Subject: Compact substation for housing estates

Hello,

We need a box-type compact substation: transformer, medium-voltage switchgear and low-voltage distribution in one outdoor housing, delivered wired. It will feed new housing estates, 200 a year, at a middle price. We build switchgear and sheet-metal housings and wind our own transformers. Our press brake folds 3 m at most.

Each unit takes 10 kV, 50 Hz and gives 400 kVA at 400 V, through four outgoing circuits of 200 A. It corrects the power factor with at least 90 kvar. The network can feed a 16 kA fault, and the medium-voltage side must pass a 75 kV impulse test. IEC 62271-202 applies, with 2.5 kPa of snow on the roof, gales of 34 m/s, and IP23 at the air openings. It must carry full load on a hot summer day.

The foundation is already cast. Its four M16 anchor bolts stand on 4,680 x 2,200 mm. Three single-core supply cables, 23 mm across, and four outgoing cables, 46 mm across, come up through it. The whole unit must stay within 5.5 x 3.0 m in plan, 2.7 m in height and 5 t with oil, so that one lorry and our usual crane can handle it.

The rear and the left end face a fence, with only a 0.7 m path. Nobody can operate or service anything from there. Every door must open at least 90 degrees and lock with a key, as the public can walk up to it.

No medium-voltage door may open while anything within reach behind it is live. If the transformer leaks, all of its oil must stay inside. If it fails, we want to exchange it on site with a mobile crane and leave both switchboards where they are.

Regards,
Network projects

## Design

**What the fence decides**

At 400 kVA the currents are 23 A at 10 kV and 577 A at 400 V. The anchor bolts fix the base: 4,600 x 2,400 mm, with lugs whose holes lie 40 mm outside each end.

My first layout puts both switchboards in a row along the front and the transformer behind them. The boards are 3,400 mm long together and up to 900 mm deep, so it fits. But the transformer's gauges and drain valve could then be reached only from the 0.7 m path, so it loses. I put three rooms in line: low voltage on the left, transformer in the middle, medium voltage on the right. The first two are entered from the front, the third from the right end. Link bars cross one partition from the transformer to the low-voltage board.

**Getting the transformer out**

It could leave through its doors, but 1.5 t would need a levelled platform outside. The customer has a crane, so it goes up and the roof must come off. Bolting the roof down from inside loses, because the rear bolts would sit behind the low-voltage board. Instead, six headed studs under the roof enter forked lugs on the frame. The roof is set down 60 mm to the left and slid home, and a sprung 12 mm pin behind the transformer doors springs up into it. Gale suction of 1.5 x 0.7 kPa on 13.4 m² is 14 kN, or 2.3 kN a stud. That is 50 MPa in its 7.7 mm neck, where even mild steel yields at 235, so an uneven share does no harm.

Five folded trusses, 980 mm apart, carry the snow to the head rails. The middle three each see 2.45 N/mm over 2,340 mm, a moment of 1.68 kNm. Their 2 mm web is 237 mm deep in the middle, and even with its 70 mm hole the web alone takes it at about 120 MPa. I estimate 130 MPa at the worst section, still to be tested. DC01 sheet is sure only to 140 MPa, so the trusses are S235. The long eaves measure 4,920 mm, more than the brake folds, so each is butt-welded from 2,675 and 2,245 mm.

**Base and walls**

The base is welded S235 channel, 120 x 60 x 6. Four S355 pins lift the unit. If two carry 4.4 t at 2 g, each takes 43 kN. With the sling right out at the head, 33 mm from the rail, a 39.6 mm pin sees 43,000 x 33 / 6,100 = 233 MPa, and S355 this thick yields at 345.

Under the transformer lies a 3 mm folded pan, 1,299 x 2,094 x 125 mm inside. Less the transformer rails, which cross its rim, that is 335 litres for 280 litres of oil.

Doors and wall panels could be folded from 1.5 mm steel at 11.8 kg/m². Two 0.6 mm galvanised skins on foam weigh 9.4 kg/m² plus the foam, are stiffer and sweat less. An aluminium extrusion edges them, and its hollow bead laps the frame and holds the seal. One housing uses about 64 m of this section, nearly 13 km a year, which justifies a die.

**The transformer**

The low-voltage winding has 25 turns for 231 V, or 9.24 V a turn. With 251 cm² of core, that gives 9.24 / (4.44 x 50 x 0.0251) = 1.66 T. The foil, 380 x 0.6 mm, carries 2.5 A/mm². The high-voltage winding is 2.5 mm wire at 13.3 A, or 2.7 A/mm². The tank is sealed, and its folded fins flex as the oil swells. Their 58 fins offer about 17 m² for an estimated 5.1 kW of loss, 300 W/m².

Two fans in the ceiling draw air in through louvres in the transformer doors and blow it into the vented roof. The low-voltage bushings connect through flexible laminated copper, so that transport shocks and heat don't load the porcelain.

**Switching in the right order**

We build switchgear, so I use our own air load switches rather than buy sealed gas units. The open blades can be seen through a window. One switch takes the supply and one feeds the transformer through fuses. A blown fuse's striker trips all three poles, so the transformer isn't left on two phases.

For 75 kV I set 125 mm in air between bare metal. The busbars are 40 x 6 copper. They carry only 23 A, but a 16 kA fault puts 67 A/mm² through them, which copper stands for a second. Where a dropper runs under another phase's busbar, 129 mm remain.

Two notched discs on the hand levers let a switch be earthed only once it is open, and hold it open while earthed. A tab on each cubicle door lies behind the earthing lever until that is raised. The feeder's door also needs the busbar dead, so a bolt on the incomer's lever bars it. Once open, that door bars the bolt in turn.

On the 400 V side are a 630 A main breaker, four 250 A feeder breakers and four 25 kvar capacitor steps. Bars of 50 x 6 carry 577 A at 1.9 A/mm². At 4% impedance the fault is 577 / 0.04 = 14.4 kA, and the main and feeder breakers clear 35 kA or more.

**Making and assembling**

At 200 a year nearly all steel is laser-cut and folded, or sawn from stock, so holes and tabs cost little. Copper bars are sawn or bent, and their M12 end joints share one hole pattern, 13.5 mm and 20 mm from the end. The insulating links and arc chutes repeat six times in each unit, which pays for moulds. The lock handles are investment-cast. Breakers, meters, capacitors, fuse links, arresters, fans and key locks are bought.

The frame is welded and painted first, then the partitions go in. The medium-voltage board is lowered in. The rear and end panels of the low-voltage room go on while it is empty, then its board follows, then the transformer. Bars and power cables are connected, the remaining panels and doors are hung, and the roof comes last.

**Check against the brief**

- Plan and height: met, 4,920 x 2,720 mm over the eaves and 2,391 mm at the ridge.
- Mass: met by estimate, 4.4 t with oil. The roof overhangs the lifting pins, so the slings need a spreader wider than 2.72 m.
- Foundation and cables: met for the cables, as the floor grommets have 23 and 46 mm bores. The lugs match the bolts on paper, but their 18 mm holes leave an M16 bolt 1 mm either way, too little for cast-in bolts and a 4.6 m weldment. The holes must grow, under thick plate washers, to suit the foundation as measured.
- Press brake: met, the longest fold is 2,720 mm.
- Outgoing circuits and power factor: met, 250 A each and 100 kvar.
- Snow and gales: met by calculation for the roof with S235 trusses; doors and wall panels in a gale are to be tested.
- Impulse and 16 kA fault: to be tested, but the 35 mm² braid of the incomer's earthing switch must first become 70 mm². A double earth fault of 0.87 x 16 = 13.9 kA would put 400 A/mm² through it, twice what is allowed for a second. The feeder's braid lies behind the fuses. An internal arc, with people beside the walls, is to be tested to IEC 62271-202; the relief flaps in the board's lid alone prove nothing.
- IP23: the screens' 8 mm slots keep fingers out; rain is to be tested.
- Full load in summer: to be tested. At the fans' free flow of 0.5 m³/s the air warms by 5,100 / (1.2 x 1,005 x 0.5) = 8 K. Behind louvres 240 mm high, the two screens would have only 0.068 m² of slots, and with the floor vents' 0.03 m² the air would have to enter at 5 m/s. So the louvres are 576 mm high, with 0.20 m² of slots, and the air enters at 2 m/s. The eaves have 0.18 m² of slots, but the trusses part the fans' bay of the roof from most of them. That bay's own slots give 0.04 m² and the holes in its two trusses 0.07 m², so the air leaves it at nearly 5 m/s. Those holes are the first thing to enlarge, away from the middle of the trusses. The real flow will still be below the free one; at half of it the air warms by 17 K. The main breaker's 630 A is only 9% above 577 A, so its derating in the warm low-voltage board must be worked out, and a larger one fitted if it falls short.
- Nothing serviced from the fence side: missed in part. The tap switch sits at the front of the tank cover, 0.3 m behind the foremost fins; at the rear it would be 1.1 m behind them, out of reach from the doors. The rear fan hangs 1.2 m behind them and needs the roof off. It must move to the front, and the cooling be tested so. The base is earthed at its front rail, but fitters still use the path to bolt it down and to sling the roof; the customer must say whether that is allowed.
- Doors: met. Each leaf opens 90 degrees, where its stay locks it, and each pair locks with a key. The right low-voltage door and the left transformer door share a post. With 60 mm of post between them they would overlap by 17 mm when both stand open, so the posts show 90 mm, which leaves 13 mm.
- No door opens onto live parts: met at the two cubicles by the levers, with three limits. The feeder's busbar is isolated but not earthed, so each of its three bars carries a ball stud for a portable earth, and the earth bar carries a fourth. Nothing shows whether the supply cable is live before it is earthed, so it must be proved dead first, which takes a capacitive voltage indicator on the cubicle's front. Nothing stops the incomer being closed again with its own door open, so its lever must be padlocked, and a padlock with an 8 mm shackle comes with each unit. A sprung catch must hold its earthing lever up while that door is open. The transformer's doors have no interlock, only a screwed mesh barrier 0.78 m in front of the bare high-voltage terminals. Openings 40 mm wide would let an arm through. Its openings are 20 x 105 mm and stop a hand about 120 mm in. Over its top edge the terminals are 0.97 m away, beyond an arm's 0.85 m. But the front link bar, bare and at 400 V, is only 0.82 m from that edge, so there the target is missed until a clip-on insulating cover encloses the bar and its joint. The model that follows doesn't yet have that cover, the voltage indicator, the sprung catch, the hooks for the transformer's rear skid, the larger anchor holes, the incomer's thicker braid or the rear fan's new place, and each of them holds up its release.
- Oil: met by calculation. At 60 K warmer the oil swells by 4.5%, to 293 litres. A rim level with the underside of the transformer rails would hold only 285 litres, so it stands 20 mm higher and is seal-welded to the rails. That leaves 17 mm of freeboard, enough for a foundation that is out of level by 16 mm per metre along the pan.
- Transformer exchange: met by layout, though the two rear holding-down bolts can be reached only by climbing in behind the tank once the roof is off. Hooks on the rear transformer rail must replace them, with their hold in transport to be worked out. The time is to be tried.
- Middle price: not costed; parts and hours must be priced before release. The left end's skin is one sheet of 2,175 x 1,945 mm, which needs a special width.

design.py (build123d, millimetres) builds the pieces and their assembly, and ends with product, the parts list, where each made piece names the folder of its shop programs. Its other words: bodies: what moves as one, the first standing still; joins: how the copies of a body hold; joints: a tree, each at 0 in the pose drawn; stops: copies that meet at the end of a range; loops: pins that close a linkage; followers: pushed along until they touch; springs: their two ends; order: each copy with the way it comes from, and how far; show: about six seconds of the product at work; stands: false if it is held, hung or bolted down; mounted: what a wall, door or bench holds; bends: pressed aside as the other moves; carries: the load of its use; yearly: how many are made in a year; spec: the ratings, loads, sizes and flows of such a product; drives: what moves each axis; harnesses: wires and cables with their ends, holds and runs, cut to length; fills: oil, gas, sand, potting or vacuum in a vessel, not drawn. Part 1 of 8:

FILE: design.py
"""Box-type compact substation, 10/0.4 kV, 400 kVA: LV room, transformer room and MV room in line."""

from collections import defaultdict, namedtuple
from math import acos, atan2, cos, degrees, pi, radians, sin, tan

from build123d import *


def span(size, middle=0):
    return middle - size / 2, middle + size / 2


def row(count, pitch, middle=0):
    return [middle + (k - (count - 1) / 2) * pitch for k in range(count)]


def grid(us, vs):
    return [(u, v) for u in us for v in vs]


def polar(radius, angle, centre=(0, 0)):
    return centre[0] + radius * cos(radians(angle)), centre[1] + radius * sin(radians(angle))


def core_size(d):
    return round(d - PITCH.get(d, 1.5) + 0.01, 1)


SIDES = (-1, 1)
THROUGH = 6000  # longer than any piece
CLEAR = {4: 4.5, 5: 5.5, 6: 6.6, 8: 9, 10: 11, 12: 13.5, 20: 21}  # clearance holes by thread
PITCH = {4: 0.7, 5: 0.8, 6: 1, 8: 1.25, 10: 1.5, 12: 1.75, 20: 2.5}  # coarse threads; all others are 1.5 fine
HEXAGON = {8: (13, 5.3, 6.8), 10: (16, 6.4, 8.4), 12: (18, 7.5, 10.8), 20: (30, 12.5, 10)}  # flats, head, nut
CONICAL = {8: (18, 2), 12: (29, 3)}  # captive conical washers, DIN 6908, drawn pressed flat: across, thick
TAPPING_D, TAPPING_PILOT, TAPPING_CLEAR = 5.5, 4.4, 6
RIVET_D, RIVET_HOLE = 4, 4.2
PLAY = 0.5  # between links that swing past each other
Bevel = namedtuple("Bevel", "deep angle")

# Housing
LENGTH = 4600
DEPTH = 2400
BASE_H, BASE_FLANGE, BASE_WALL = 120, 60, 6
BEARER_H, BEARER_FLANGE = 100, 50
FLOOR_T = 5
BEARER_TOP = BASE_H - BASE_WALL
FLOOR = BEARER_TOP + FLOOR_T
INNER_X, INNER_Y = LENGTH / 2 - BASE_FLANGE, DEPTH / 2 - BASE_FLANGE
ANCHOR_YS, ANCHOR_D, ANCHOR_OUT, ANCHOR_LUG = span(2200), 18, 40, (100, 70, 12)  # outside the end rails, for M16
PIN_XS, PIN_D, PIN_HEAD_D, PIN_HEAD_T, PIN_OUT = span(3020), 40, 55, 12, 45
PIN_HEAD_R, PIN_ROOT_R = 4, 1
GUSSET_W, GUSSET_T, PIN_PLAY = 100, 8, 0.4
BOSS_D, BOSS_H = 30, 25  # earth boss M12
BASE_BOSS_XS = span(4000)  # on the front rail
HEAD_H, HEAD_WALL, HEAD_TOP = 70, 3, 2150
HEAD_Z, HEAD_MIDDLE = HEAD_TOP - HEAD_H, HEAD_TOP - HEAD_H / 2
POST_XS = (-485, 1000)
POST_SHOWN, CORNER_SHOWN, LAP = 90, 85, 20  # two leaves on one post stand open side by side
POST_W, CORNER_W = POST_SHOWN + 2 * LAP, CORNER_SHOWN + LAP
POST_T, POST_DEEP, CORNER_DEEP = 2.5, 100, 65
PARTITION_T, PARTITION_IN = 2, 72
ROOM_X = sum(POST_XS) / 2  # middle of the transformer room
ROOM_W = POST_XS[1] - POST_XS[0] - POST_W - 2 * PARTITION_T
TIE_FACES = span(ROOM_W + 2 * (PARTITION_T + BASE_FLANGE), ROOM_X)  # the cross ties' faces in the LV and MV rooms
PARTITION_SCREW_IN, PARTITION_SCREW_ZS = 86, row(3, 930, 1100)
BARRIER_H, BARRIER_T, BARRIER_FLANGE, BARRIER_IN, BARRIER_Z = 1700, 2, 40, 130, 1110
BARRIER_SCREW_IN, BARRIER_SCREW_ZS, MESH, MESH_HOLES = 25, span(1200), (20, 105), grid(row(51, 26), row(14, 113))
PAN_W, PAN_L, PAN_H, PAN_RISE, PAN_T = ROOM_W - 46, 2100, 108, 20, 3  # it rises above the bearers, with gaps for the transformer rails
VENT_SLOT, VENT_PITCH, VENT_COUNT = (8, 30), 20, 62
GAUGE, SKID_BOLT_XS, RAIL_WALL = 660, span(600), 5  # transformer rails: 110 MPa at 2 g
RAIL_SLEEVE_D, RAIL_SLEEVE_HOLE, RAIL_SLEEVE_THREAD = 24.6, 25, 28
RAIL_BOSS = (ROOM_X + 350, -(GAUGE + BEARER_H) / 2, BEARER_TOP + BEARER_FLANGE / 2)

# Roof
STEP_OUT, EAVE_OUT, SOFFIT_Z, EAVE_Z = 60, 160, 2202, 2272
EAVE_SEAM_X = 215
EAVE_T, EAVE_IN, EAVE_LIP, ROOF_T, ROOF_SLOPE = 2, 140, 30, 1.5, 5
EAVE_R = 6  # the long brake's bends
ROOF_L, ROOF_W = LENGTH + 2 * EAVE_OUT, DEPTH + 2 * EAVE_OUT
SOFFIT_SLOT, SOFFIT_PITCH, SOFFIT_COUNT, SOFFIT_ROWS = (150, 8), 170, 26, (-44, -30, -16)
TRUSS_PITCH, TRUSS_T, TRUSS_FLANGE, TRUSS_NOTCH = 980, 2, 40, (36, 22)  # 130 MPa at most under 2.5 kPa
TRUSS_XS, TRUSS_HOLES, TRUSS_HOLE_D = row(5, TRUSS_PITCH), grid(row(9, 200), [80]), 70  # the middles of their flanges
HIP_TRUSS_X = TRUSS_XS[-1] - TRUSS_FLANGE / 2
LIFT_XS, LIFT_W, LIFT_H, LIFT_OUT = span(4070), 60, 40, 100
LIFT_WALL, LIFT_CAP_T, LIFT_CAP_GAP = 7, 5, 2  # seamless tube, whose bore guides the sling bars
PULL_OUT, PULL_T, PULL_NECK, PULL_TAIL = 140, 25, 28, (45, 200)
STOP_PIN_D, STOP_PIN_AT = 6, (18.5, 17)  # beside the neck, behind the tube's mouth
LIFT_MOUTH = DEPTH / 2 + LIFT_OUT - LIFT_CAP_T
CEILING_T, FAN_CEILING_T, CEILING_IN, CEILING_H, CEILING_R, CEILING_TILT = 1, 2, 105, 40, 4, 1.8
CEILING_Z = HEAD_TOP + EAVE_T
CEILING_XS, CEILING_W, CEILING_L = row(4, TRUSS_PITCH), TRUSS_PITCH - TRUSS_FLANGE - 2, DEPTH - 2 * CEILING_IN
FIELD_XS, CEILING_SCREW_IN, INSULATION = span(510), 124, (420, 1900)  # the flats beside each panel's rib
CEILING_SLOT, CEILING_SLOTS = (8, 90), grid(row(22, 17), span(2010))
# The roof is set down to the left and slid home: six studs enter forked lugs, and a latch behind the transformer doors springs in.
ROOF_SLIDE, ROOF_STUD_XS, ROOF_STUD_IN, ROOF_NUT_BAR = 60, row(3, 1900), 85, (30, 12)
ROOF_LUG, FORK_W, FORK_MOUTH, FORK_FLARE, FORK_BEVEL = (70, 50, 12), 22, 30, (12, 4), Bevel(3, 20)  # each stud floats 4 either way
ROOF_STUD_NECK, ROOF_STUD_HEAD, ROOF_STUD_RELIEF = (14, ROOF_LUG[2] + 1), (36, 9), (7.7, 3)  # across, high
ROOF_LATCH_X, ROOF_LATCH_THREAD, ROOF_LATCH_PIN, ROOF_LATCH_HOLE, ROOF_LATCH_THROW, ROOF_LATCH_L = 500, 24, 12, 18, 14, 40
CONE_AT, CONE_D, CONE_TIP_D, CONE_H, CONE_FOOT, CONE_HOLE = (-1500, BASE_FLANGE / 2), 40, 6, 45, 8, 46
ROOF_EARTH_AT, ROOF_STRAP_L = (-1995, 115), 175
FAN_YS, FAN_SIZE, FAN_H, FAN_BORE, FAN_SCREWS = span(1000), 225, 80, 210, [(-85, -85), (85, 85)]
FAN_FLANGE, FAN_WALL, FAN_PLATE_T, FAN_RPM = 6, 4, 5, 2600
FAN_HUB_D, FAN_HUB_ZS, FAN_SHAFT_D, GUARD_T, GUARD_RING_DS = 90, (12, 56), 12, 3, row(4, 24, 150)
FAN_BLADES, FAN_BLADE_T, FAN_TIP_GAP, FAN_SECTIONS = 5, 2, 3, [(35, 44, 45), (105, 84, 24)]  # radius, chord and pitch at root and tip

# Leaves and wall panels. Across a wall, y runs inward from the frame's face.
LEAF_H, LEAF_Z = 2000, 1100
EDGE_W, EDGE_T, BEAD_W, BEAD_H, BEAD_R, BEAD_GAP = 45, 2, 27, 9, 6, 2
PANEL_T, SKIN_T, BACK_W, BACK_T = 50, 0.6, 70, 3
SKIN_Y, LINING_Y = EDGE_T, EDGE_T + PANEL_T
BACK_Y = LINING_Y + BACK_T
MEETING_SHOWN, MEETING_GAP = 15, 1.5
SEAL_FROM, SEAL_TO, SEAL_SQUEEZE = 6, 19, 3.2
LOCK_IN, LOCK_Z = 105, -40
RIVET_IN, RAIL_RIVET_IN, STILE_RIVET_ZS = 38, 60, (*span(1890), LOCK_Z)
LOUVRE_W, LOUVRE_H, LOUVRE_Z, LOUVRE_RIM, LOUVRE_PROUD = 405, 576, -532, 37, 4
SLAT_COUNT, SLAT_PITCH, SLAT_T = 12, 42, 1.5
SCREEN_T, SCREEN_SLOT, SCREEN_SLOTS = 0.8, (8, 76), grid(row(28, 11.5), row(6, 82))
SIGN_Z, SIGN_T, SIGN_W, SIGN_H = 272, 1, 185, 97
WARNING_Z, WARNING_W, WARNING_H, WARNING_R = 186, 238, 235, 12
Leaf = namedtuple("Leaf", "kind width louvre sign", defaults=(False, None))
LEAVES = {
    "LV left": Leaf("passive", 750),
    "LV right": Leaf("active", 935, True, "Room plate"),
    "TR left": Leaf("passive", 525, True, "Room plate"),
    "TR right": Leaf("active", 870, True, "Warning plate"),
    "MV wall": Leaf("fixed", 1170),
    "MV left": Leaf("passive", DEPTH / 2 - CORNER_SHOWN, False, "Room plate"),
    "MV right": Leaf("active", DEPTH / 2 - CORNER_SHOWN, False, "Warning plate"),
    "LV wall": Leaf("fixed", LENGTH / 2 - CORNER_SHOWN + POST_XS[0] - POST_SHOWN / 2),
    "TR wall": Leaf("fixed", POST_XS[1] - POST_XS[0] - POST_SHOWN),
    "End wall": Leaf("fixed", DEPTH - 2 * CORNER_SHOWN),
}

# Hinges, stays, cleats and bolts; x runs from a leaf's hinged edge toward its free one
DOOR_SWING = 90
HINGE_X, HINGE_Y, HINGE_ZS = -17, 12.5, row(3, 750)
HINGE_H, HINGE_T, HINGE_PIN_D, HINGE_PIN_L, HINGE_BORE, HINGE_SEAT_D, HINGE_SEAT = 50, 4, 10, 45, 10.3, 20, 30
EDGE_SCREW_IN, HINGE_SCREW_ZS, HINGE_WINDOW, STRAP_Z, STRAP_STUD_IN = 48, span(28), (10, 68), 830, 70
CLEAT_ZS, CLEAT_W, CLEAT_H, CLEAT_T, FITTING_T = span(1200), 45, 1260, 4, 3
STAY_DOOR, STAY_SILL, STAY_Z, STAY_W, STAY_POST_D, STAY_THREAD = (160, 80), (420, 90), 172, 22, 25, 20
STAY_T, STAY_SEAT_D, STAY_EYE_D = 4, 16.5, 30
BRACKET_W, BRACKET_LEG, BRACKET_REACH, BRACKET_RIVETS = 48, 60, 40, grid(span(30), [15])
SHOOT_IN, SHOOT_Z, SHOOT_THROW, SHOOT_RIVETS = 70, 865, 25, [(-17, -45), (17, 45)]

# Lock, about its spindle
LOCK_W, LOCK_H, LOCK_DEEP, LOCK_WALL, LOCK_FLOOR = 85, 175, 20, 8, 3
LOCK_FACE = SKIN_Y - LOCK_DEEP
WAVE_WASHER, WAVE_GAP = (9, 4.3, 0.5), 0.7  # DIN 137, one each side of the cover's knuckle: 100 N mm of friction against its weight's 60
COVER_W, COVER_L, COVER_KNUCKLE, COVER_PIN_D, COVER_AJAR, COVER_SWING = LOCK_W - 2 * (LOCK_WALL + WAVE_GAP), 112, 12, 4, 20, 150
COVER_WALL, COVER_BORE, PADLOCK_HOLE, PRESS = 3, 4.3, 8, 0.02  # PRESS: how much a reamed hole is tighter than its pin
COVER_PIVOT = (LOCK_FACE + COVER_KNUCKLE / 2, 56)
CATCH_AT, CATCH_ANGLE, CATCH_TAIL, CATCH_L, CATCH_W = (-38, -64), -36, 15, 42, 16
STAPLE_AT, STAPLE_SPAN, STAPLE_D, STAPLE_H = (18, -69), 12, 3, 14
STAPLE_HOLE, STAPLE_RECESS, STAPLE_GRIP, STAPLE_HEAD = 3.2, 5, 1.8, (4.5, 1)  # its legs are riveted over behind the case
HASP_W, HASP_R, HASP_AT = 5, 7, (STAPLE_AT[0] - 4.5, 3.5, STAPLE_AT[1] - COVER_PIVOT[1])  # the cover's padlock eye, from its pivot
CYLINDER_Z, CYLINDER_D, CYLINDER_FLATS, CYLINDER_BODY, CYLINDER_PLAY, CYLINDER_SEAT, CYLINDER_HOLE = -42, 19, 16, 23, 0.3, 19.5, 24  # under the cover
CYLINDER_FACE, PLUNGER_D, PLUNGER_L, PLUNGER_BOLT_D, PLUNGER_THROW = SKIN_Y - LOCK_FLOOR - 2, 13, 40, 8, 8
SPINDLE_D, SPINDLE_BORE, SPINDLE_SQUARE, SPINDLE_GROOVE, HANDLE_HUB = 12, 12.2, 8, 9, 18
SPINDLE_HOLE, SPINDLE_THREAD, HANDLE_SEAT, CLIP_GROOVE_YS = 20, 12, SKIN_Y - LOCK_FLOOR - 0.1, (BACK_Y + 0.1, BACK_Y + 1.3)
LOCK_SCREWS, LOCK_THREAD, CATCH_HOLE, CATCH_RECESS = [(-27, 83.5), (27, -83.5)], 10, 3.1, 6
ROD_W, ROD_EYE, ROD_T, ROD_CRANK, ROD_TIP, ROD_PIN, ROD_BEVEL = 16, 22, 4, 25, 998, 6, Bevel(2.5, 15)
GUIDE_Z, GUIDE_LEG, GUIDE_T, GUIDE_SCREWS = 968, 38, 2.5, grid(span(32), [18])  # on the edging, close to where the rods bear
ROD_Y = BASE_FLANGE + 0.3
CAM_Y = ROD_Y + ROD_T + PLAY
CAM_W, CAM_JOGGLE, CAM_LIP_W, CAM_LIP_L, CAM_LIP_ANGLE = 24, (-60, -40), 35, 20, 14  # the lip draws the leaf 4.8 onto its seal

# Switchboards of two bays each: x runs from the back to the front, y across, z up from the floor
Bay = namedtuple("Bay", "width depth height door_ys door_zs")
MV = Bay(900, 900, 1900, (-410, 350), (100, 1560))
LV = Bay(800, 800, 1900, (-370, 370), (100, 1800))
SHEET_T, WALL_FLANGE, LID_RIM, LID_SCREW_DOWN, DOOR_DEEP, DOOR_LAP = 2, 28, 30, 15, 21, 20
KNUCKLE_D, KNUCKLE_H, KNUCKLE_OUT, KNUCKLE_IN, LATCH_IN, LATCH_D = 14, 40, 14, 200, 45, 22
BAY_DOOR_SWING = {"capacitor bay": 90, "breaker bay": 150, "incomer": 104, "feeder": 115}  # until they meet their neighbours
SHACKLE_HOLE, SHACKLE_IN, SHACKLE_DOWN = 12, 60, 20  # for lifting a board; the lid's rim covers them
GLAND_HOLE, GROMMET_BORE = 40.3, 23  # for M40 glands
LARGE_GLAND_HOLE, LV_CABLE_D = 63.3, 46  # for M63 glands and feeder cables of 4 x 120 mm2
HEATER_Z, HEATER_SCREWS, EARTH_BAR, BAR_FIXING = 260, 170, (30, 8), 730
COPPER_R = 9  # bends in copper plate
BAR_END, BAR_PITCH = 20, 40  # DIN 43673: hole 13.5, 20 from the end; a lap in line has a second one 40 further on

# MV board: a cable incomer and a fused transformer feeder
MV_BACK, MV_BOLT_XS, MV_BOLT_YS = 1010, (1180, 1830), span(1540)
MOUNT_X, MOUNT_H, MOUNT_T, SWITCH_Z, MV_EARTH_Z = 40, 60, 4, 1200, 130
ARRESTER_X, ARRESTER_Z, ARRESTER_H, ARRESTER_TIE = 560, 945, 200, (260, 600)  # upright, in front of the supply cable's terminations
MV_BAR, MV_BUS_Z, MV_BUS_PITCH, DROPPER_RUN_Z = (40, 6), 1745, 180, 1590
BUS_PLATE_XS, BUS_PLATE_Z, BUS_PLATE_LAP, LAMINATE_T = (110, 810), 1560, 30, 6
RELIEF_FLAP, RELIEF_XS, RELIEF_SLIT, RELIEF_TAB = (100, 600), (-350, -200), 2, 3  # from the lid's middle
BAFFLE = (375, 1560)
WINDOW, WINDOW_Z = (520, 150), 1380

# Load switch, from its mounting plane and the blades' pivot
POLE_YS, FRAME_W, FRAME_DEEP, FRAME_T, FIXING_YS = row(3, 210), 585, 80, 4, span(625)
CONTACT_Z, FUSE_ROW_Z, UPPER_CLIP_Z, TOP_FIXING_Z, EARTH_DROP = 280, -395, -70, 300, 85
FIXING_ZS = {False: (TOP_FIXING_Z, TOP_FIXING_Z - 280), True: (TOP_FIXING_Z, TOP_FIXING_Z - 637)}  # plain and fused
POST_H, INSERT_D, INSERT_H = 145, 20, 26
LIVE_X = FRAME_DEEP + POST_H
CONTACT_T, TONGUE_YS, BLADE_OUT, DROPPER_HOLE_Z, LUG_AT = 6, (17, 23), 40, 60, (95, -52)
BLADE_W, BLADE_T, BLADE_L, BLADE_LINK, BLADE_CLAMP, BLADE_BEVEL = 30, 5, 283, 60, 238, Bevel(1.5, 20)
WHIP_D, WHIP_L, WHIP_AT, WHIP_HOLE, WHIP_R = 2.5, 335, (14, 7), 5.5, 4
EYE_D, TENON_D, CONTACT_PIN_HEAD, STAKED_HEAD = 10.2, 8, (16, 3), (11, 2.5)
Coil = namedtuple("Coil", "wire outer coils free")
PRESSURE_SPRING, PRESSURE_L = Coil(2, 15, 2.5, 15.5), 12  # 100 N on each contact
LIGHT_SPRING = Coil(1.4, 14, 3, 15)  # 20 N, where fuses cut a fault's current off
TOGGLE_SPRING, SPRING_REACH, SPRING_OUT, SPRING_POST_D, SPRING_FOOT = Coil(5, 32, 16, 128), 140, 34, 16, (24, 10)  # 9 J a throw
CHUTE_SCREWS, CHUTE_T, CHUTE_GAP, CHUTE_R, CHUTE_XS, CHUTE_TOP = grid((3, 25), [366]), 2.5, 5, 351, (-12, 165), 378  # from the blades' pivot
CHUTE_MOUTH, CHUTE_MOUTH_TOP = (12, 1.5), 305  # it leads the whip in
ARCING_T, ARCING_X, ARCING_ROOT = 0.5, 64, 349
BARB_XS, BARB_ZS, BARB_OUT, BARB_HOOK = (2, 52), (WHIP_L - 5, WHIP_L + 1, 346), 7.2, 4.5  # the blades part at 7 degrees; the whip slips off at 18, at 9 m/s
SHAFT_AT, SHAFT_D, POLE_CRANK, POLE_CRANK_ANGLE, ARM_T = (40, 140), 25, 80, 85, 8
BUSH_D, BUSH_L, BUSH_FLANGE, BUSH_FLANGE_D, BUSH_BORE, BUSH_PRESS = 32, 10, 3, 40, 25.1, 0.06
CRANK_TUBE_D, CRANK_TUBE_BORE, DOG_ANGLE, DOG_PLATE_D, DOG_HUB_D, CHEEK_LIP = 34, 27, 225, 128, 60, 33
TUBE_BUSH_D, TUBE_BUSH_L, COLLAR_D, COLLAR_BORE = 28, 20, 32, 25.2
BUFFER_AT, BUFFER, BUFFER_T, BUFFER_MOUTH, STOP_BAR_D = (SHAFT_AT[0] + 48, SHAFT_AT[1]), (32, 54), 25, 17, 20  # 9 J squeeze it by 5
BEAM_H, BEAM_FLANGE = 76, 30
BLADE_PIVOT = (LIVE_X + BLADE_OUT, 0)
LINK_T, CRANK_R, CRANK_T, CRANK_HUB, CRANK_PIN, SHOULDER_D, DRIVE_Y = 5, 50, 12, 44, 6, 10, 385
SHOULDER_SCREWS = {8: (SHOULDER_D, 16, 7, 11, 5), 12: (16, 24, 11, 18, 8)}  # by thread: shoulder, head, its height, length of thread, key
LINK_RIB, LINK_RIB_IN = (3.5, 15), 45
COLLAR_Y = FRAME_W / 2 + BUSH_FLANGE + PLAY
INSIDE_Y = FRAME_W / 2 - BUSH_L - PLAY
DOG_Y = CRANK_T - INSIDE_Y
MAIN_CRANK_ANGLE, EARTH_CRANK_ANGLE, THROW, EARTH_BLADE_L = 125, 235, 90, 235
EARTH_BLADE_EDGE, EARTH_SCREW_R = [(EARTH_BLADE_L, 14), (-22, 22)], 180
EARTH_SPRING_ANGLE, MAIN_SPRING_ANGLE = span(THROW, 90)  # each spring passes its dead centre at half throw
FUSE_BODY, FUSE_CAP_D, FUSE_CAP_L, FUSE_D = 292, 45, 33, 53  # IEC 60282-1
CLIP_T, CLIP_W, CLIP_RISE, CLIP_FREE = 0.8, 28, 36, 6
MV_LUG_X = MOUNT_X + LIVE_X + LUG_AT[0]
TERMINATION_L, TERMINATION_AXIS, STRESS_CONE_D, SCREEN_TAIL_AT, SCREEN_LOOM_Z = 230, 6, 34, 215, 450  # from the lug's hole
MV_CABLE_YS, MV_CABLE_Z, MV_CABLE_D = [y + TONGUE_YS[1] + TERMINATION_AXIS for y in POLE_YS], 330, 23
SCREEN_TIE_YS, CABLE_RAIL_H, MV_CABLE_RAIL_Z, LV_CABLE_RAIL_Z = [y - 110 for y in MV_CABLE_YS], 70, 450, 250
CABLE_CLEAT_SCREWS, CABLE_CLEAT_Z, CABLE_CLEAT_OUT = 860, 1200, 130

# Fuse trip. A blown fuse's striker lifts the comb, whose lever knocks the pawl off the dog: the opening spring then throws all three poles, wherever the hand lever stands.
STRIKER_D, STRIKER_L, STRIKER_THROW = 10, 40, 20  # IEC 60282-1, medium; the greased pawl needs 45 of its 80 N
FUSE_X = LIVE_X + CONTACT_T + CLIP_RISE
TRIP_AT, TRIP_SLOPE, TRIP_SWING, TRIP_BAR, TRIP_JOURNAL, TRIP_T = (30, -90), 8, 3.65, 16, 10, 6
COMB_T, COMB_ROOT_YS, COMB_ARM_YS, COMB_FINGER, COMB_SCREW_Y = 10, (-40, 10), (-62, -34), (30, 6), -15  # across, from each pole
PAWL_REACH, PAWL_BITE, PAWL_HUB, PAWL_LIFT, PAWL_STOP_R, PAWL_WINDOW = 45, 2.5, 22, 15.6, 22, 12
PAWL_AT = polar(PAWL_REACH, DOG_ANGLE + 90, polar(CRANK_R, DOG_ANGLE))  # from the main shaft, in line with the dog's thrust
PAWL_STOP = polar(PAWL_STOP_R, PAWL_LIFT / 2, PAWL_AT)
TAIL_HEEL, TAIL_SLOPE, TAIL_L, TAIL_RAMP, TAIL_PUSHED, TRIP_LEVER_W = (28, -PAWL_HUB / 2), 50, 46, 16, 40, 12  # the pawl's tail, from its pivot
PAWL_SPRING, PAWL_SPRING_PITCH, PAWL_SPRING_LEGS, PAWL_SPRING_HOLE = Coil(1.5, 14, 4, -60), 1.7, (28, 12, 6), 2.5  # wound up 60 degrees: 7 N at the nose
OPENING_SPRING, OPENING_ANGLE, OPENING_Y = Coil(4, 28, 19, 108), 143, 48 - FRAME_W / 2  # 6 J; 18 N m on the closed poles, whose contacts drag with 6
CLOSING_SPRING, CLOSING_ANGLE, CLOSING_Y = Coil(6.5, 40, 20, 172), MAIN_SPRING_ANGLE + 180, -51 - FRAME_W / 2  # this switch's toggle: 11 J, 26 N m
ANCHOR_AT, ANCHOR_BAR_D, ANCHOR_GROOVE_D, ANCHOR_HOOK, CLOSING_THREAD, CLOSING_CRANK_T = (30, 335), 22, 16, 12, 12, 20

# Hand levers, whose notched discs lock each other
LEVER_X, LEVER_Z, DISC_D, DISC_PITCH, LEVER_W, LEVER_L, PADLOCK_R = 815, 1200, 160, 145, 25, 300, 170
LEVER_ZS, LEVER_OVERRUN, NOTCH_PLAY = (LEVER_Z, LEVER_Z - DISC_PITCH), 6, 2  # each allows 2 degrees for the welded cubicle
DISC_Y = DRIVE_Y + 2 * ARM_T + PLAY
AXLE_D, AXLE_L, AXLE_THREAD, LEVER_BOSS_D, LEVER_BOSS_L, LEVER_BOSS_OUT, LEVER_PLATE_T = 16, 30, 12, 26, 40, 11, 5
LEVER_PLATE_BACK, LEVER_PLATE_RIMS = 45, (40, 110)  # behind the axles; above and below them at the back and the front
AXLE_BORE, AXLE_SEAT = AXLE_D + 0.1, AXLE_L - ARM_T - 0.3

# Busbar interlock. A bolt on the incomer's lever stands before a quadrant on the feeder's door until the incomer is off; the open door's quadrant then lies over the bolt.
BOLT_CRANK, BOLT_W, BOLT_L, BOLT_Y = 140, 20, 316, DISC_Y + 1.5 * ARM_T + 1
BOLT_GUIDE_AT, BOLT_GUIDE = (932, 1400), (54, 36)
QUADRANT_RS, QUADRANT_T, QUADRANT_Z, QUADRANT_TIP, QUADRANT_PLAY = (58, 80), 6, 1420, 34, 2  # about the door's hinge

# LV board: capacitor bay on the left, breakers on the right
LV_X, LV_BACK, LV_GLAND_X = -1232, 350, 600
LV_BOLT_XS, LV_BOLT_YS = span(LV.width, LV_X), span(300)  # the bearers pass between the glands
LV_BAR, BUS_BAR, FEEDER_BAR = (50, 6), (50, 8), (20, 5)
RISER_R, RISER_SLEEVE, RISER_BARE, LINK_PLAY = 80, 2, 45, 4
LINK_YS, LINK_Z, LINK_JOINT_X, LINK_WINDOW, LINK_PLATE_SCREW_YS = row(4, 150), 1900, -320, (580, 90), span(620)  # L3, L2, L1, N
Breaker = namedtuple("Breaker", "pitch height terminal recess screw nose")
MAIN, FEEDER = Breaker(70, 275, 121.5, 38, 12, (70, 100)), Breaker(35, 165, 72, 22, 8, (40, 64))
BREAKER_X, BREAKER_DEEP, TERMINAL_H, TOGGLE_THROW, BREAKER_SEAT = 710, 103, 25, 25, 42
MAIN_Z, FEEDER_Z, FEEDER_YS, CT_Z = 1400, 720, (-285, -165, 165, 285), 1205
BUS_ZS, JOGGLE, STANDOFF_H, PAN_SHEET, BREAKER_SHEET = row(3, 80, 1000), 30, 40, 3, 5
BUS_FACE, NEUTRAL_FACE = BREAKER_X + TERMINAL_H - JOGGLE, MOUNT_X + STANDOFF_H + BUS_BAR[1]
BUS_RAIL_X = BUS_FACE - BUS_BAR[1] - STANDOFF_H
NEUTRAL_Y, NEUTRAL_Z, LV_EARTH_Z, OUTGOING_YS = 250, 380, 220, row(5, 110, -70)
METER_YS, METER_Z, PILOT_YS = (-270, -160, 160, 270), 1660, row(3, 60)
RAIL_X, RAIL_L, DIN_T, RAIL_ZS, RAIL_SCREWS, STEP_YS, SHELF_Z = 600, 700, 1, (950, 1250, 1550), span(670), row(4, 150), 450
Device = namedtuple("Device", "width height shoulder nose poles")
CONTACTOR, FUSE_SWITCH, BLOCK = Device(56, 90, 70, 110, 3), Device(105, 120, 50, 72, 3), Device(105, 90, 50, 56, 3)
AUXILIARY, THERMOSTAT, STRIP = Device(108, 85, 44, 68, 6), Device(54, 70, 36, 44, 4), Device(100, 56, 36, 42, 16)
BLOCK_Y, AUXILIARY_Y, THERMOSTAT_Y, STRIP_Y, CLAMP_X = 265, 90, -50, -200, RAIL_X + 35  # on the top rail; the devices' wire clamps
LAMP_X, LAMP_SCREWS, DOOR_SWITCH_X, DOOR_SWITCH_SCREWS = {"LV": -950, "MV": 550}, 330, {"LV": -1250, "MV": 250}, 50

# Transformer, sealed, ONAN, Dyn11; from the middle of its skids' underside, HV side toward +x
TRANSFORMER_Z = BEARER_TOP + BEARER_FLANGE
TANK_W, TANK_L, TANK_T, TROUGH_H, WALL_H, WALL_T = 430, 1000, 4, 120, 770, 1.5
FIN_GAP, FIN_DEEP, FIN_PITCH, FIN_RIM, SIDE_FINS, END_FINS = 6, 200, 45, 15, 21, 8
RIM_W, RIM_T, GASKET_T, GASKET_W, COVER_T, RIM_BOLT_OUT, STOP_OUT, STOP_R, STOP_GAP = 40, 10, 4, 32, 6, 24, 37.5, 12, 20
TANK_FLOOR, WALL_Z = BEARER_FLANGE + TANK_T, BEARER_FLANGE + TROUGH_H
RIM_TOP = WALL_Z + WALL_H + RIM_T
COVER_TOP = RIM_TOP + GASKET_T + COVER_T
SIDE_BOLTS, END_BOLTS = row(7, 160), row(3, 170)
CORE_STEPS = [(160, 90), (140, 132), (110, 166), (70, 192)]  # width of strip, thickness of stack: 251 cm2 net, 1.66 T
YOKE_H, STACK = CORE_STEPS[0][0], CORE_STEPS[-1][1]
LIMB_YS, WINDOW_H, FOOT_T, CORE_SHEET = row(3, 315), 420, 22, 0.27
WINDOW_BOTTOM = TANK_FLOOR + FOOT_T + YOKE_H
COIL_STRAIGHT, FORMER_RS, LV_COIL_RS, BARRIER_RS, HV_COIL_RS = 40, (84.5, 88), (88, 110), (113, 117), (120, 150)
END_RING_T, HV_END_GAP, RING_FLAT, LEAD_YS, CLEAT_BAR, LOWER_CLEAT_Z = 20, 20, 4, span(64), (20, 30), WINDOW_BOTTOM + 185
RING_LAND_R, OIL_WAY_W, OIL_WAY_FLOOR, OIL_WAY_RS, OIL_WAY_ANGLES = HV_COIL_RS[0] + 2, 28, 12, (114, 155), (15, 45, 75, 95, 122)
Winding = namedtuple("Winding", "turns wire amps volts")
LV_TURNS, HV_TURNS = Winding(25, (380, 0.6), 577, 231), Winding(1137, 2.5, 13.3, 10500)  # foil, and wire with its rated tap at 1082
CLAMP_H, CLAMP_FLANGE, CLAMP_WALL, CLAMP_L, PACKING_T, CLAMP_BOLT_YS = 100, 50, 5, 900, 2, span(850)
TIE_X, TIE_YS, TIE_L = 125, span(315), 760
LV_BUSHING_X, LV_HOLE, LV_STEM, LV_PORCELAIN_D, LV_UPPER_H, LV_LOWER_H = -110, 45, 20, 70, 50, 30  # DIN 42530, 1 kV 630 A
HV_BUSHING_X, HV_BUSHING_YS = 110, row(3, 260)
HV_HOLE, HV_STUDS, HV_FLANGE_H, HV_TOP, HV_TAIL = 74, [polar(123 / 2, 45 + 90 * k) for k in range(4)], 20, 220, 70  # DIN 42531, 12 kV 250 A
BUSHING_SEAL_T, HV_RING_T, FLAG_T, FLAG_HOLE_Z, FLAG_BOSS, FLAG_THREAD = 2, 5, 10, 65, 32, 28
HV_CAP_D, HV_CAP_H, HV_CAP_R, CAP_RECESS_D, CAP_RECESS_H, CAP_SEAL_T = 56, 18, 10, 32, 3, 4
LV_SEAL_SEAT, LV_SEAL_SLEEVE, HV_SEAL_SEAT, HV_SEAL = (28, 13), (30, 10), (23, 5), (22, 11)  # round the stems' plain shanks: across, high
HV_CAP_Z = HV_TOP + CAP_SEAL_T - CAP_RECESS_H
HV_TERMINALS = [Vector(ROOM_X + HV_BUSHING_X, y, TRANSFORMER_Z + COVER_TOP + BUSHING_SEAL_T + HV_CAP_Z + HV_CAP_H) for y in HV_BUSHING_YS]
Stem = namedtuple("Stem", "d length thread collar")
LV_ROD, HV_ROD, STEM_COLLAR_H = Stem(LV_STEM, 128, 43, 36), Stem(12, 335, 45, 24), 8
FLAG_Z = COVER_TOP + BUSHING_SEAL_T + LV_UPPER_H + HEXAGON[20][2]
LEAD_TOP = COVER_TOP - COVER_T - LV_LOWER_H
TAP_AT, FILLER_AT, POCKET_AT, DRAIN_AT, TANK_LUG_T = (0, -410), (165, -455), (-100, -430), (-100, 85), 12
TAP_D, POCKET_D, DRAIN_D = 32, 27, 22
FILLER_D, FILLER_TUBE_BORE, FILLER_BORE, FILLER_THREAD, FILLER_H = 48, 38, 40, 22, 150
TAP_ANGLE, TAP_PIN_X, TAP_PIN_YS, TAP_PIN_DOWN, TAP_PIN_PITCH = -40, 30, row(3, 250), 85, 24

# Wiring
EARTH_WIRE, HV_LEAD, LUG_REACH, LUG_PALM_T = "70 mm2 green-yellow", "6 mm2 brown", 11, 2.5
SCREEN_TAIL = ROOF_STRAP = "16 mm2 green-yellow flex"
BRAID, BRAID_LS = "35 mm2 green-yellow flex", (170, 190)  # from the earthing shafts to their frames
MV_TAIL_L, MV_RISER_LS, MV_HEAD_L = 555, (1065, 1025, 990), 293  # in the feeder bay, and below and above the cleat
FEED_WIRE, STEP_WIRE, STRAP_WIRE, ROOM_CABLE = "95 mm2 black", "16 mm2 black", "6 mm2 green-yellow flex", "3x1.5 cable"
LACING_D, LACING_WALL, LACING_FOOT, LACING_R, THICK_LOOM, THIN_LOOM = 12, 1.5, 90, 25, 8, 5  # lacing bars, and the radii of looms
LACING_FLAT, LACING_TAPER, LACING_VENT_D, LACING_VENT_AT = 30, 1.2 * LACING_D, 3, 30  # their flattened ends, and a vent past the first bend
LACED, THIN_LACED = LACING_D / 2 + THICK_LOOM, LACING_D / 2 + THIN_LOOM
TIE_SLOT, TIE_PITCH, SMALL_GLAND_HOLE, SMALL_GROMMET_BORE, SOCKET_L, PLUG_L = (3, 8), 11, 20.3, 11, 18, 30
STUD_SHOULDER, BAY_STUD_ZS, LEAF_STRAP_L, BAY_STRAP_L, BAR_TAP_YS = 4, (560, 340), 240, 325, span(660)  # earth straps
CONDUIT_D, CONDUIT_WALL, CONDUIT_HOLE, CONDUIT_OUT, CONDUIT_Y = 25, 1.5, 25.2, 8, -1000  # through the transformer room
LV_CABLE_Y, MV_CABLE_X, FAN_CABLE_X, FAN_CABLE_Z, FAN_TIE_XS, FAN_TIE_YS = -780, 2150, 60, 2045, (-250, -60), row(4, 240, 60)
FAN_SOCKET_Y, FAN_STAT_Y, FAN_STAT, FAN_STAT_STEM = -620, LV_CABLE_Y + 15, (60, 45), (8, 120)
HEATER_TIE_ZS, HEATER_GLAND_Y, HEATER_TIE_Y = row(5, 320, 1140), -720, 220
FEED_WINDOW, FEED_WINDOW_AT, FEED_LANES, FEED_TOP = (80, 310, 20), (715, 1035), row(3, 25, 320), 1700
CONTROL_LOOM, POWER_LOOM_Z, COIL_LOOM, HINGE_LOOM = (585, 1445), 1395, (668, 1055), (760, -320, 1150)
FEED_X, FEED_TIE_Z, STEP_LOOM_RS = BUS_FACE + 9, 1350, (8, 11, 13.5)
BAY_LACING = [(CONTROL_LOOM[0] - LACED, CONTROL_LOOM[1]), (CLAMP_X - 20, POWER_LOOM_Z), (COIL_LOOM[0] - THIN_LACED, COIL_LOOM[1])]
END_WALL_TIE, DIVIDER_TIES, NEUTRAL_GLAND = (640, 1300), [(510, 1260), (400, 850), (160, 450)], (160, 300)
HINGE_LACING_L, DOOR_STRIP_W, DOOR_STRIP_L, DOOR_STRIP_OUT, DOOR_STRIP_FOOT = 295, 15, 620, 19, 22
METER_LOOM_Z, CONTROLLER_LOOM_Z, METER_LOOP_L, CONTROLLER_LOOP_L = 1555, 1500, 490, 435


# ---------------------------------------------------------------- sketches and features

X, Y, Z = Vector(1, 0, 0), Vector(0, 1, 0), Vector(0, 0, 1)
ACROSS = {"X": (Plane.YZ, X), "Y": (Plane.XZ, Y), "Z": (Plane.XY, Z)}
CENTRE = [(0, 0)]


def outline(*corners):
    """A polygon; a corner's third number is its radius."""
    with BuildSketch(mode=Mode.PRIVATE) as sketch:
        Polygon(*[c[:2] for c in corners], align=None)
        for u, v, radius in (c for c in corners if len(c) > 2):
            fillet(sketch.vertices().sort_by_distance((u, v, 0))[0], radius)
    return sketch.sketch


def folded(path, t, radius=None):
    """The section of bent sheet: the path runs along one face, with the metal on its left. A corner's third number is its inner radius."""
    points, insides = [Vector(p[:2]) for p in path], [p[2] if len(p) > 2 else radius or t for p in path]
    ways = [(b - a).normalized() for a, b in zip(points, points[1:])]
    near, far = [], []
    for point, inside, before, after in zip(points, insides, [ways[0], *ways], [*ways, ways[-1]]):
        other = point + Z.cross(before + after) * (t / (1 + before.dot(after)))
        turn = before.cross(after).Z
        radii = ([], []) if abs(turn) < 1e-9 else ([inside + t], [inside]) if turn > 0 else ([inside], [inside + t])
        near.append((point.X, point.Y, *radii[0]))
        far.append((other.X, other.Y, *radii[1]))
    return outline(*near, *far[::-1])


def channel(height, flange, wall):
    """A rolled channel with its back on the second axis."""
    h = height / 2
    return outline((0, -h), (flange, -h), (flange, wall - h), (wall, wall - h), (wall, h - wall), (flange, h - wall), (flange, h), (0, h))


def pattern(sketch, points):
    return Sketch([Pos(*point) * sketch.face() for point in points])


def circles(points, d):
    with BuildSketch(mode=Mode.PRIVATE) as sketch:
        Circle(d / 2)
    return pattern(sketch, points)


def rectangles(points, width, height, radius=0):
    with BuildSketch(mode=Mode.PRIVATE) as sketch:
        RectangleRounded(width, height, radius) if radius else Rectangle(width, height)
    return pattern(sketch, points)


def perforated(sketch, holes):
    return Face(sketch.wire(), holes.wires())


def oblong(a, b, width):
    """Round-ended, between the centres a and b."""
    with BuildSketch(mode=Mode.PRIVATE) as sketch:
        SlotCenterPoint((Vector(a) + Vector(b)) / 2, b, width)
    return sketch.sketch


def hexagon(flats):
    with BuildSketch(mode=Mode.PRIVATE) as sketch:
        RegularPolygon(flats / 2, 6, major_radius=False)
    return sketch.sketch


def pad(axis, sketch, start, end, mode=Mode.ADD):
    """Extrudes a sketch along an axis. Its coordinates are (y, z) for X, (x, z) for Y and (x, y) for Z."""
    plane, way = ACROSS[axis]
    extrude(Pos(way * min(start, end)) * (plane * sketch), amount=abs(end - start), dir=way, mode=mode)


def pocket(axis, sketch, start=-THROUGH, end=THROUGH):
    pad(axis, sketch, start, end, Mode.SUBTRACT)


def trim(axis, sketch):
    pad(axis, sketch, -THROUGH, THROUGH, Mode.INTERSECT)


def drill(axis, points, d, start=-THROUGH, end=THROUGH):
    pocket(axis, circles(points, d), start, end)


def tap(axis, points, d, mouth, end):
    """Blind threads, each with three pitches of core hole under it."""
    drill(axis, points, d, mouth, end)
    drill(axis, points, core_size(d), mouth, end + (3 if end > mouth else -3) * PITCH.get(d, 1.5))


def block(xs, ys, zs, mode=Mode.ADD):
    with Locations((min(xs), min(ys), min(zs))):
        Box(*(abs(b - a) for a, b in (xs, ys, zs)), align=Align.MIN, mode=mode)


def notch(xs, ys, zs):
    block(xs, ys, zs, Mode.SUBTRACT)


def turn(*profile):
    """Revolves corners (r, z) about Z."""
    revolve(Plane.XZ * outline(*profile), Axis.Z)


def tie_slots(axis, points, upright=True):
    """Two slots at each point take a cable tie; the cable runs along the sketch's second axis if upright."""
    for side in span(TIE_PITCH):
        pocket(axis, rectangles([(u + side, v) if upright else (u, v + side) for u, v in points], *TIE_SLOT[::1 if upright else -1]))


def lead_in(edge, face, bevel):
    """Bevels a flat piece's underside (face 0) or top. The metal lies left of the edge."""
    a, b = (Vector(*end, face) for end in edge)
    deep, run = -bevel.deep if face else bevel.deep, bevel.deep / tan(radians(bevel.angle))
    extrude(Plane(a, Z.cross(b - a), b - a) * outline((-run, 2 * deep), (-run, -deep), (2 * run, -deep)), amount=2 * (b - a).length, both=True, mode=Mode.SUBTRACT)


def mitres(length, depth):
    """What two 45 degree cuts leave of a length whose long side lies on the first axis."""
    return outline((-length / 2, 0), (length / 2, 0), (length / 2 - depth, depth), (depth - length / 2, depth))


def plate(sketch, t, *holes):
    """A flat piece; each further argument is (places, diameter)."""
    with BuildPart() as p:
        pad("Z", sketch, 0, t)
        for places, d in holes:
            drill("Z", places, d)
    return p.part


def tube(d, bore, length):
    return plate(circles(CENTRE, d), length, (CENTRE, bore))


# ---------------------------------------------------------------- standard parts


def hex_bolt(d, length):
    with BuildPart() as p:
        pad("Z", hexagon(HEXAGON[d][0]), 0, HEXAGON[d][1])
        pad("Z", circles(CENTRE, d), -length, 0)
    return p.part


def hex_nut(d):
    return plate(hexagon(HEXAGON[d][0]), HEXAGON[d][2], (CENTRE, d))


def cap_screw(d, length):
    with BuildPart() as p:
        turn((0, -length), (d / 2, -length), (d / 2, 0), (0.8 * d, 0), (0.8 * d, d), (0, d))
        pocket("Z", hexagon(0.8 * d), d / 2, d)
    return p.part


def pan_screw(d, length, point=0):
    head, high = 0.95 * d, 0.75 * d
    tip = [(0.1 * d, -length), (d / 2, point - length)] if point else [(d / 2, -length)]
    with BuildPart() as p:
        turn((0, -length), *tip, (d / 2, 0), (head, 0), (head, high / 2), (0.6 * head, high), (0, high))
        for size in ((d, d / 5), (d / 5, d)):
            pocket("Z", rectangles(CENTRE, *size), high / 2, high)
    return p.part


def solid_rivet(d, grip):
    head, high = 0.875 * d, 0.6 * d
    dome = [(head, 0), (0.7 * head, 0.7 * high), (0, high)]
    with BuildPart() as p:
        turn(*[(r, -grip - z) for r, z in dome[::-1]], (d / 2, -grip), (d / 2, 0), *dome)
    return p.part


def blind_rivet(grip):
    r = RIVET_D / 2
    with BuildPart() as p:
        turn((1, -grip - 2.5), (r + 1, -grip - 2.5), (r + 1, -grip), (r, -grip), (r, 0), (2 * r, 0), (r + 1, 1), (1, 1))
    return p.part


def washered(d, high):
    """A hexagon on its captive conical washer."""
    across, t = CONICAL[d]
    pad("Z", circles(CENTRE, across), 0, t)
    pad("Z", hexagon(HEXAGON[d][0]), t, t + high)


def bar_bolt(d, length):
    with BuildPart() as p:
        washered(d, HEXAGON[d][1])
        pad("Z", circles(CENTRE, d), CONICAL[d][1] - length, 0)
    return p.part


def make_bar_bolt_m8x20():
    return bar_bolt(8, 20)


def make_bar_bolt_m12x25():
    return bar_bolt(12, 25)


def make_bar_bolt_m12x35():
    return bar_bolt(12, 35)


def make_bar_nut_m12():
    with BuildPart() as p:
        washered(12, HEXAGON[12][2])
        drill("Z", CENTRE, 12)
    return p.part


def make_earthing_ball():
    """It takes the place of a bar bolt, and the clamp of a portable earth."""
    with BuildPart() as p:
        pad("Z", circles(CENTRE, 12), -32, 0)
        pad("Z", hexagon(24), 0, 10)
        pad("Z", circles(CENTRE, 12), 10, 24)
        with Locations((0, 0, 30)):
            Sphere(10)
    return p.part


def make_bolt_m10x16():
    return hex_bolt(10, 16)


def make_bolt_m10x20():
    return hex_bolt(10, 20)


def make_bolt_m12x30():
    return hex_bolt(12, 30)


def make_bolt_m12x230():
    return hex_bolt(12, 230)


def make_nut_m10():
    return hex_nut(10)


def make_nut_m12():
    return hex_nut(12)


def make_nut_m20():
    return hex_nut(20)


def make_cap_screw_m10x20():
    return cap_screw(10, 20)

def make_screw_m4x60():
    return pan_screw(4, 60)


def make_screw_m5x10():
    return pan_screw(5, 10)


def make_screw_m5x16():
    return pan_screw(5, 16)


def make_screw_m5x20():
    return pan_screw(5, 20)


def make_screw_m5x50():
    return pan_screw(5, 50)


def make_tapping_screw():
    return pan_screw(TAPPING_D, 16, point=4.4)


def make_edging_rivet():
    return blind_rivet(EDGE_T + SKIN_T)


def make_fitting_rivet():
    return blind_rivet(FITTING_T + SKIN_T)


# ---------------------------------------------------------------- base and frame


def base_rail(length, long):
    with BuildPart() as p:
        pad("X", Pos(0, BASE_H / 2) * channel(BASE_H, BASE_FLANGE, BASE_WALL), *span(length))
        trim("Z", mitres(length, BASE_FLANGE))
        if long:
            drill("Y", grid(PIN_XS, [BASE_H / 2]), PIN_D)
    return p.part


def make_base_side_rail():
    return base_rail(LENGTH, long=True)


def make_base_end_rail():
    return base_rail(DEPTH, long=False)


def make_anchor_lug():
    wide, reach, t = ANCHOR_LUG
    return plate(outline((wide / 2, 0), (-wide / 2, 0), (-wide / 2, -reach, 15), (wide / 2, -reach, 15)), t, ([(0, -ANCHOR_OUT)], ANCHOR_D))


def bearer(tapped_ys=()):
    with BuildPart() as p:
        pad("Y", Pos(-BEARER_FLANGE / 2, -BEARER_H / 2) * channel(BEARER_H, BEARER_FLANGE, BASE_WALL), *span(DEPTH - 2 * BASE_WALL))
        if tapped_ys:
            drill("Z", grid([0], tapped_ys), 10, -BASE_WALL, 0)
    return p.part


def make_pan_bearer():
    return bearer()


def make_floor_bearer():
    return bearer([*LV_BOLT_YS, *MV_BOLT_YS])


def make_transformer_rail():
    with BuildPart() as p:
        box_section(ROOM_W - 4, BEARER_H, BEARER_FLANGE, RAIL_WALL)
        drill("Z", grid(SKID_BOLT_XS, [BEARER_H / 2]), RAIL_SLEEVE_HOLE)
    return p.part


def make_rail_sleeve():
    """Welded flush into both walls of the rail, so that the bolt cannot crush it."""
    with BuildPart() as p:
        pad("Z", circles(CENTRE, RAIL_SLEEVE_D), -BEARER_FLANGE, 0)
        tap("Z", CENTRE, 12, 0, -RAIL_SLEEVE_THREAD)
    return p.part


def skid(length):
    """A channel that lies on its back."""
    with BuildPart() as p:
        pad("X", Rot(0, 0, 90) * channel(BEARER_H, BEARER_FLANGE, BASE_WALL), *span(length))
        drill("Z", grid(SKID_BOLT_XS, [0]), CLEAR[12])
    return p.part


def make_lifting_pin():
    neck, tail, r = PIN_OUT - PIN_HEAD_T, -BASE_FLANGE - 10, (PIN_D - PIN_PLAY) / 2
    with BuildPart() as p:
        turn((0, tail), (r, tail), (r, neck, PIN_ROOT_R), (PIN_HEAD_D / 2, neck), (PIN_HEAD_D / 2, PIN_OUT, PIN_HEAD_R), (0, PIN_OUT))
    return p.part


def make_pin_gusset():
    return plate(rectangles(CENTRE, GUSSET_W, BASE_H - 2 * BASE_WALL), GUSSET_T, (CENTRE, PIN_D))


def make_earth_boss():
    with BuildPart() as p:
        pad("Z", circles(CENTRE, BOSS_D), 0, BOSS_H)
        drill("Z", CENTRE, 12)
    return p.part


def tray(length, width, height, t):
    """Four flanges folded up from a floor on z = 0. They meet edge to edge above a relief at each corner."""
    for axis, across, along in (("Y", length, width), ("X", width, length)):
        a, b = span(across)
        pad(axis, folded([(a, height), (a, 0), (b, 0), (b, height)], t), *span(along - 4 * t - 1))
        pad(axis, rectangles(grid(span(across - t), [height / 2 + 1.25 * t]), t, height - 2.5 * t), *span(along - 2 * t - 0.6))


def make_oil_pan():
    with BuildPart() as p:
        tray(PAN_W, PAN_L, PAN_H + PAN_RISE, PAN_T)  # the corners, and the gaps round the rails, are seal-welded
        for y in span(GAUGE):
            notch(span(THROUGH), span(BEARER_H + 1, y), (PAN_H, THROUGH))
    return p.part


def bolt_notches(meeting):
    """Along a sill: where the shoot bolt and the lock rod of a pair of leaves go down."""
    return [meeting - SHOOT_IN, meeting + LOCK_IN]


def make_lv_floor():
    with BuildPart() as p:
        block((-INNER_X, ROOM_X - ROOM_W / 2), span(2 * INNER_Y), (0, FLOOR_T))
        pocket("Z", rectangles(grid(bolt_notches(CORNER_SHOWN - LENGTH / 2 + LEAVES["LV left"].width), [-INNER_Y]), 30, 30))
        pocket("Z", rectangles([(LV_X + LV.width / 2, LV_BACK - LV_GLAND_X)], LV.width - 120, 120, 10))
        drill("Z", grid(LV_BOLT_XS, LV_BOLT_YS), CLEAR[12])
    return p.part


def make_mv_floor():
    with BuildPart() as p:
        block((ROOM_X + ROOM_W / 2, INNER_X), span(2 * INNER_Y), (0, FLOOR_T))
        pocket("Z", rectangles(grid([INNER_X], bolt_notches(0)), 30, 30))
        pocket("Z", rectangles([(MV_BACK + MV_LUG_X, -MV.width / 2)], 160, MV.width - 250, 10))
        drill("Z", grid(MV_BOLT_XS, MV_BOLT_YS), CLEAR[12])
    return p.part


def make_floor_vent():
    wide = INNER_Y - PAN_L / 2
    meeting = POST_XS[0] + POST_SHOWN / 2 + LEAVES["TR left"].width - ROOM_X
    with BuildPart() as p:
        block(span(ROOM_W), (0, wide), (0, FLOOR_T))
        pocket("Z", rectangles(grid(bolt_notches(meeting), [0]), 30, 30))
        pocket("Z", rectangles(grid(row(VENT_COUNT, VENT_PITCH), [wide - 25]), *VENT_SLOT))
    return p.part


def hinge_windows():
    """High enough to lift an arm onto its pin."""
    return [(z - HINGE_H / 2 - 5, z + HINGE_H / 2 + HINGE_PIN_L + 5) for z in HINGE_ZS]


def make_post():
    a, b = span(POST_W)
    with BuildPart() as p:
        pad("Z", folded([(a, POST_DEEP), (a, 0), (b, 0), (b, POST_DEEP)], POST_T), *span(HEAD_Z - BASE_H))
        for zs in hinge_windows():
            notch((a, b), HINGE_WINDOW, zs)
        drill("X", [(PARTITION_SCREW_IN, z - LEAF_Z) for z in PARTITION_SCREW_ZS], 5)
    return p.part


def make_corner_post():
    w, deep = CORNER_W, CORNER_DEEP
    with BuildPart() as p:
        pad("Z", folded([(deep, w), (0, w), (0, 0), (w, 0), (w, deep)], POST_T), *span(HEAD_Z - BASE_H))
        for zs in hinge_windows():
            notch((HINGE_WINDOW[0], w), (HINGE_WINDOW[0], w), zs)
    return p.part


def box_section(length, width, height, wall):
    """Along X, from y = 0 and z = 0."""
    middle = [(width / 2, height / 2)]
    pad("X", rectangles(middle, width, height, wall + 1), *span(length))
    pocket("X", rectangles(middle, width - 2 * wall, height - 2 * wall, 1))


def head_rail(length, pilots):
    with BuildPart() as p:
        box_section(length, BASE_FLANGE, HEAD_H, HEAD_WALL)
        trim("Z", mitres(length, BASE_FLANGE))
        drill("Y", grid(pilots, [HEAD_H / 2]), 5, BASE_FLANGE / 2, BASE_FLANGE)
    return p.part


def light_pilots(room):
    return [*span(LAMP_SCREWS, LAMP_X[room]), *span(DOOR_SWITCH_SCREWS, DOOR_SWITCH_X[room])]


def make_head_side_rail():
    return head_rail(LENGTH, light_pilots("LV"))


def make_head_end_rail():
    return head_rail(DEPTH, light_pilots("MV"))
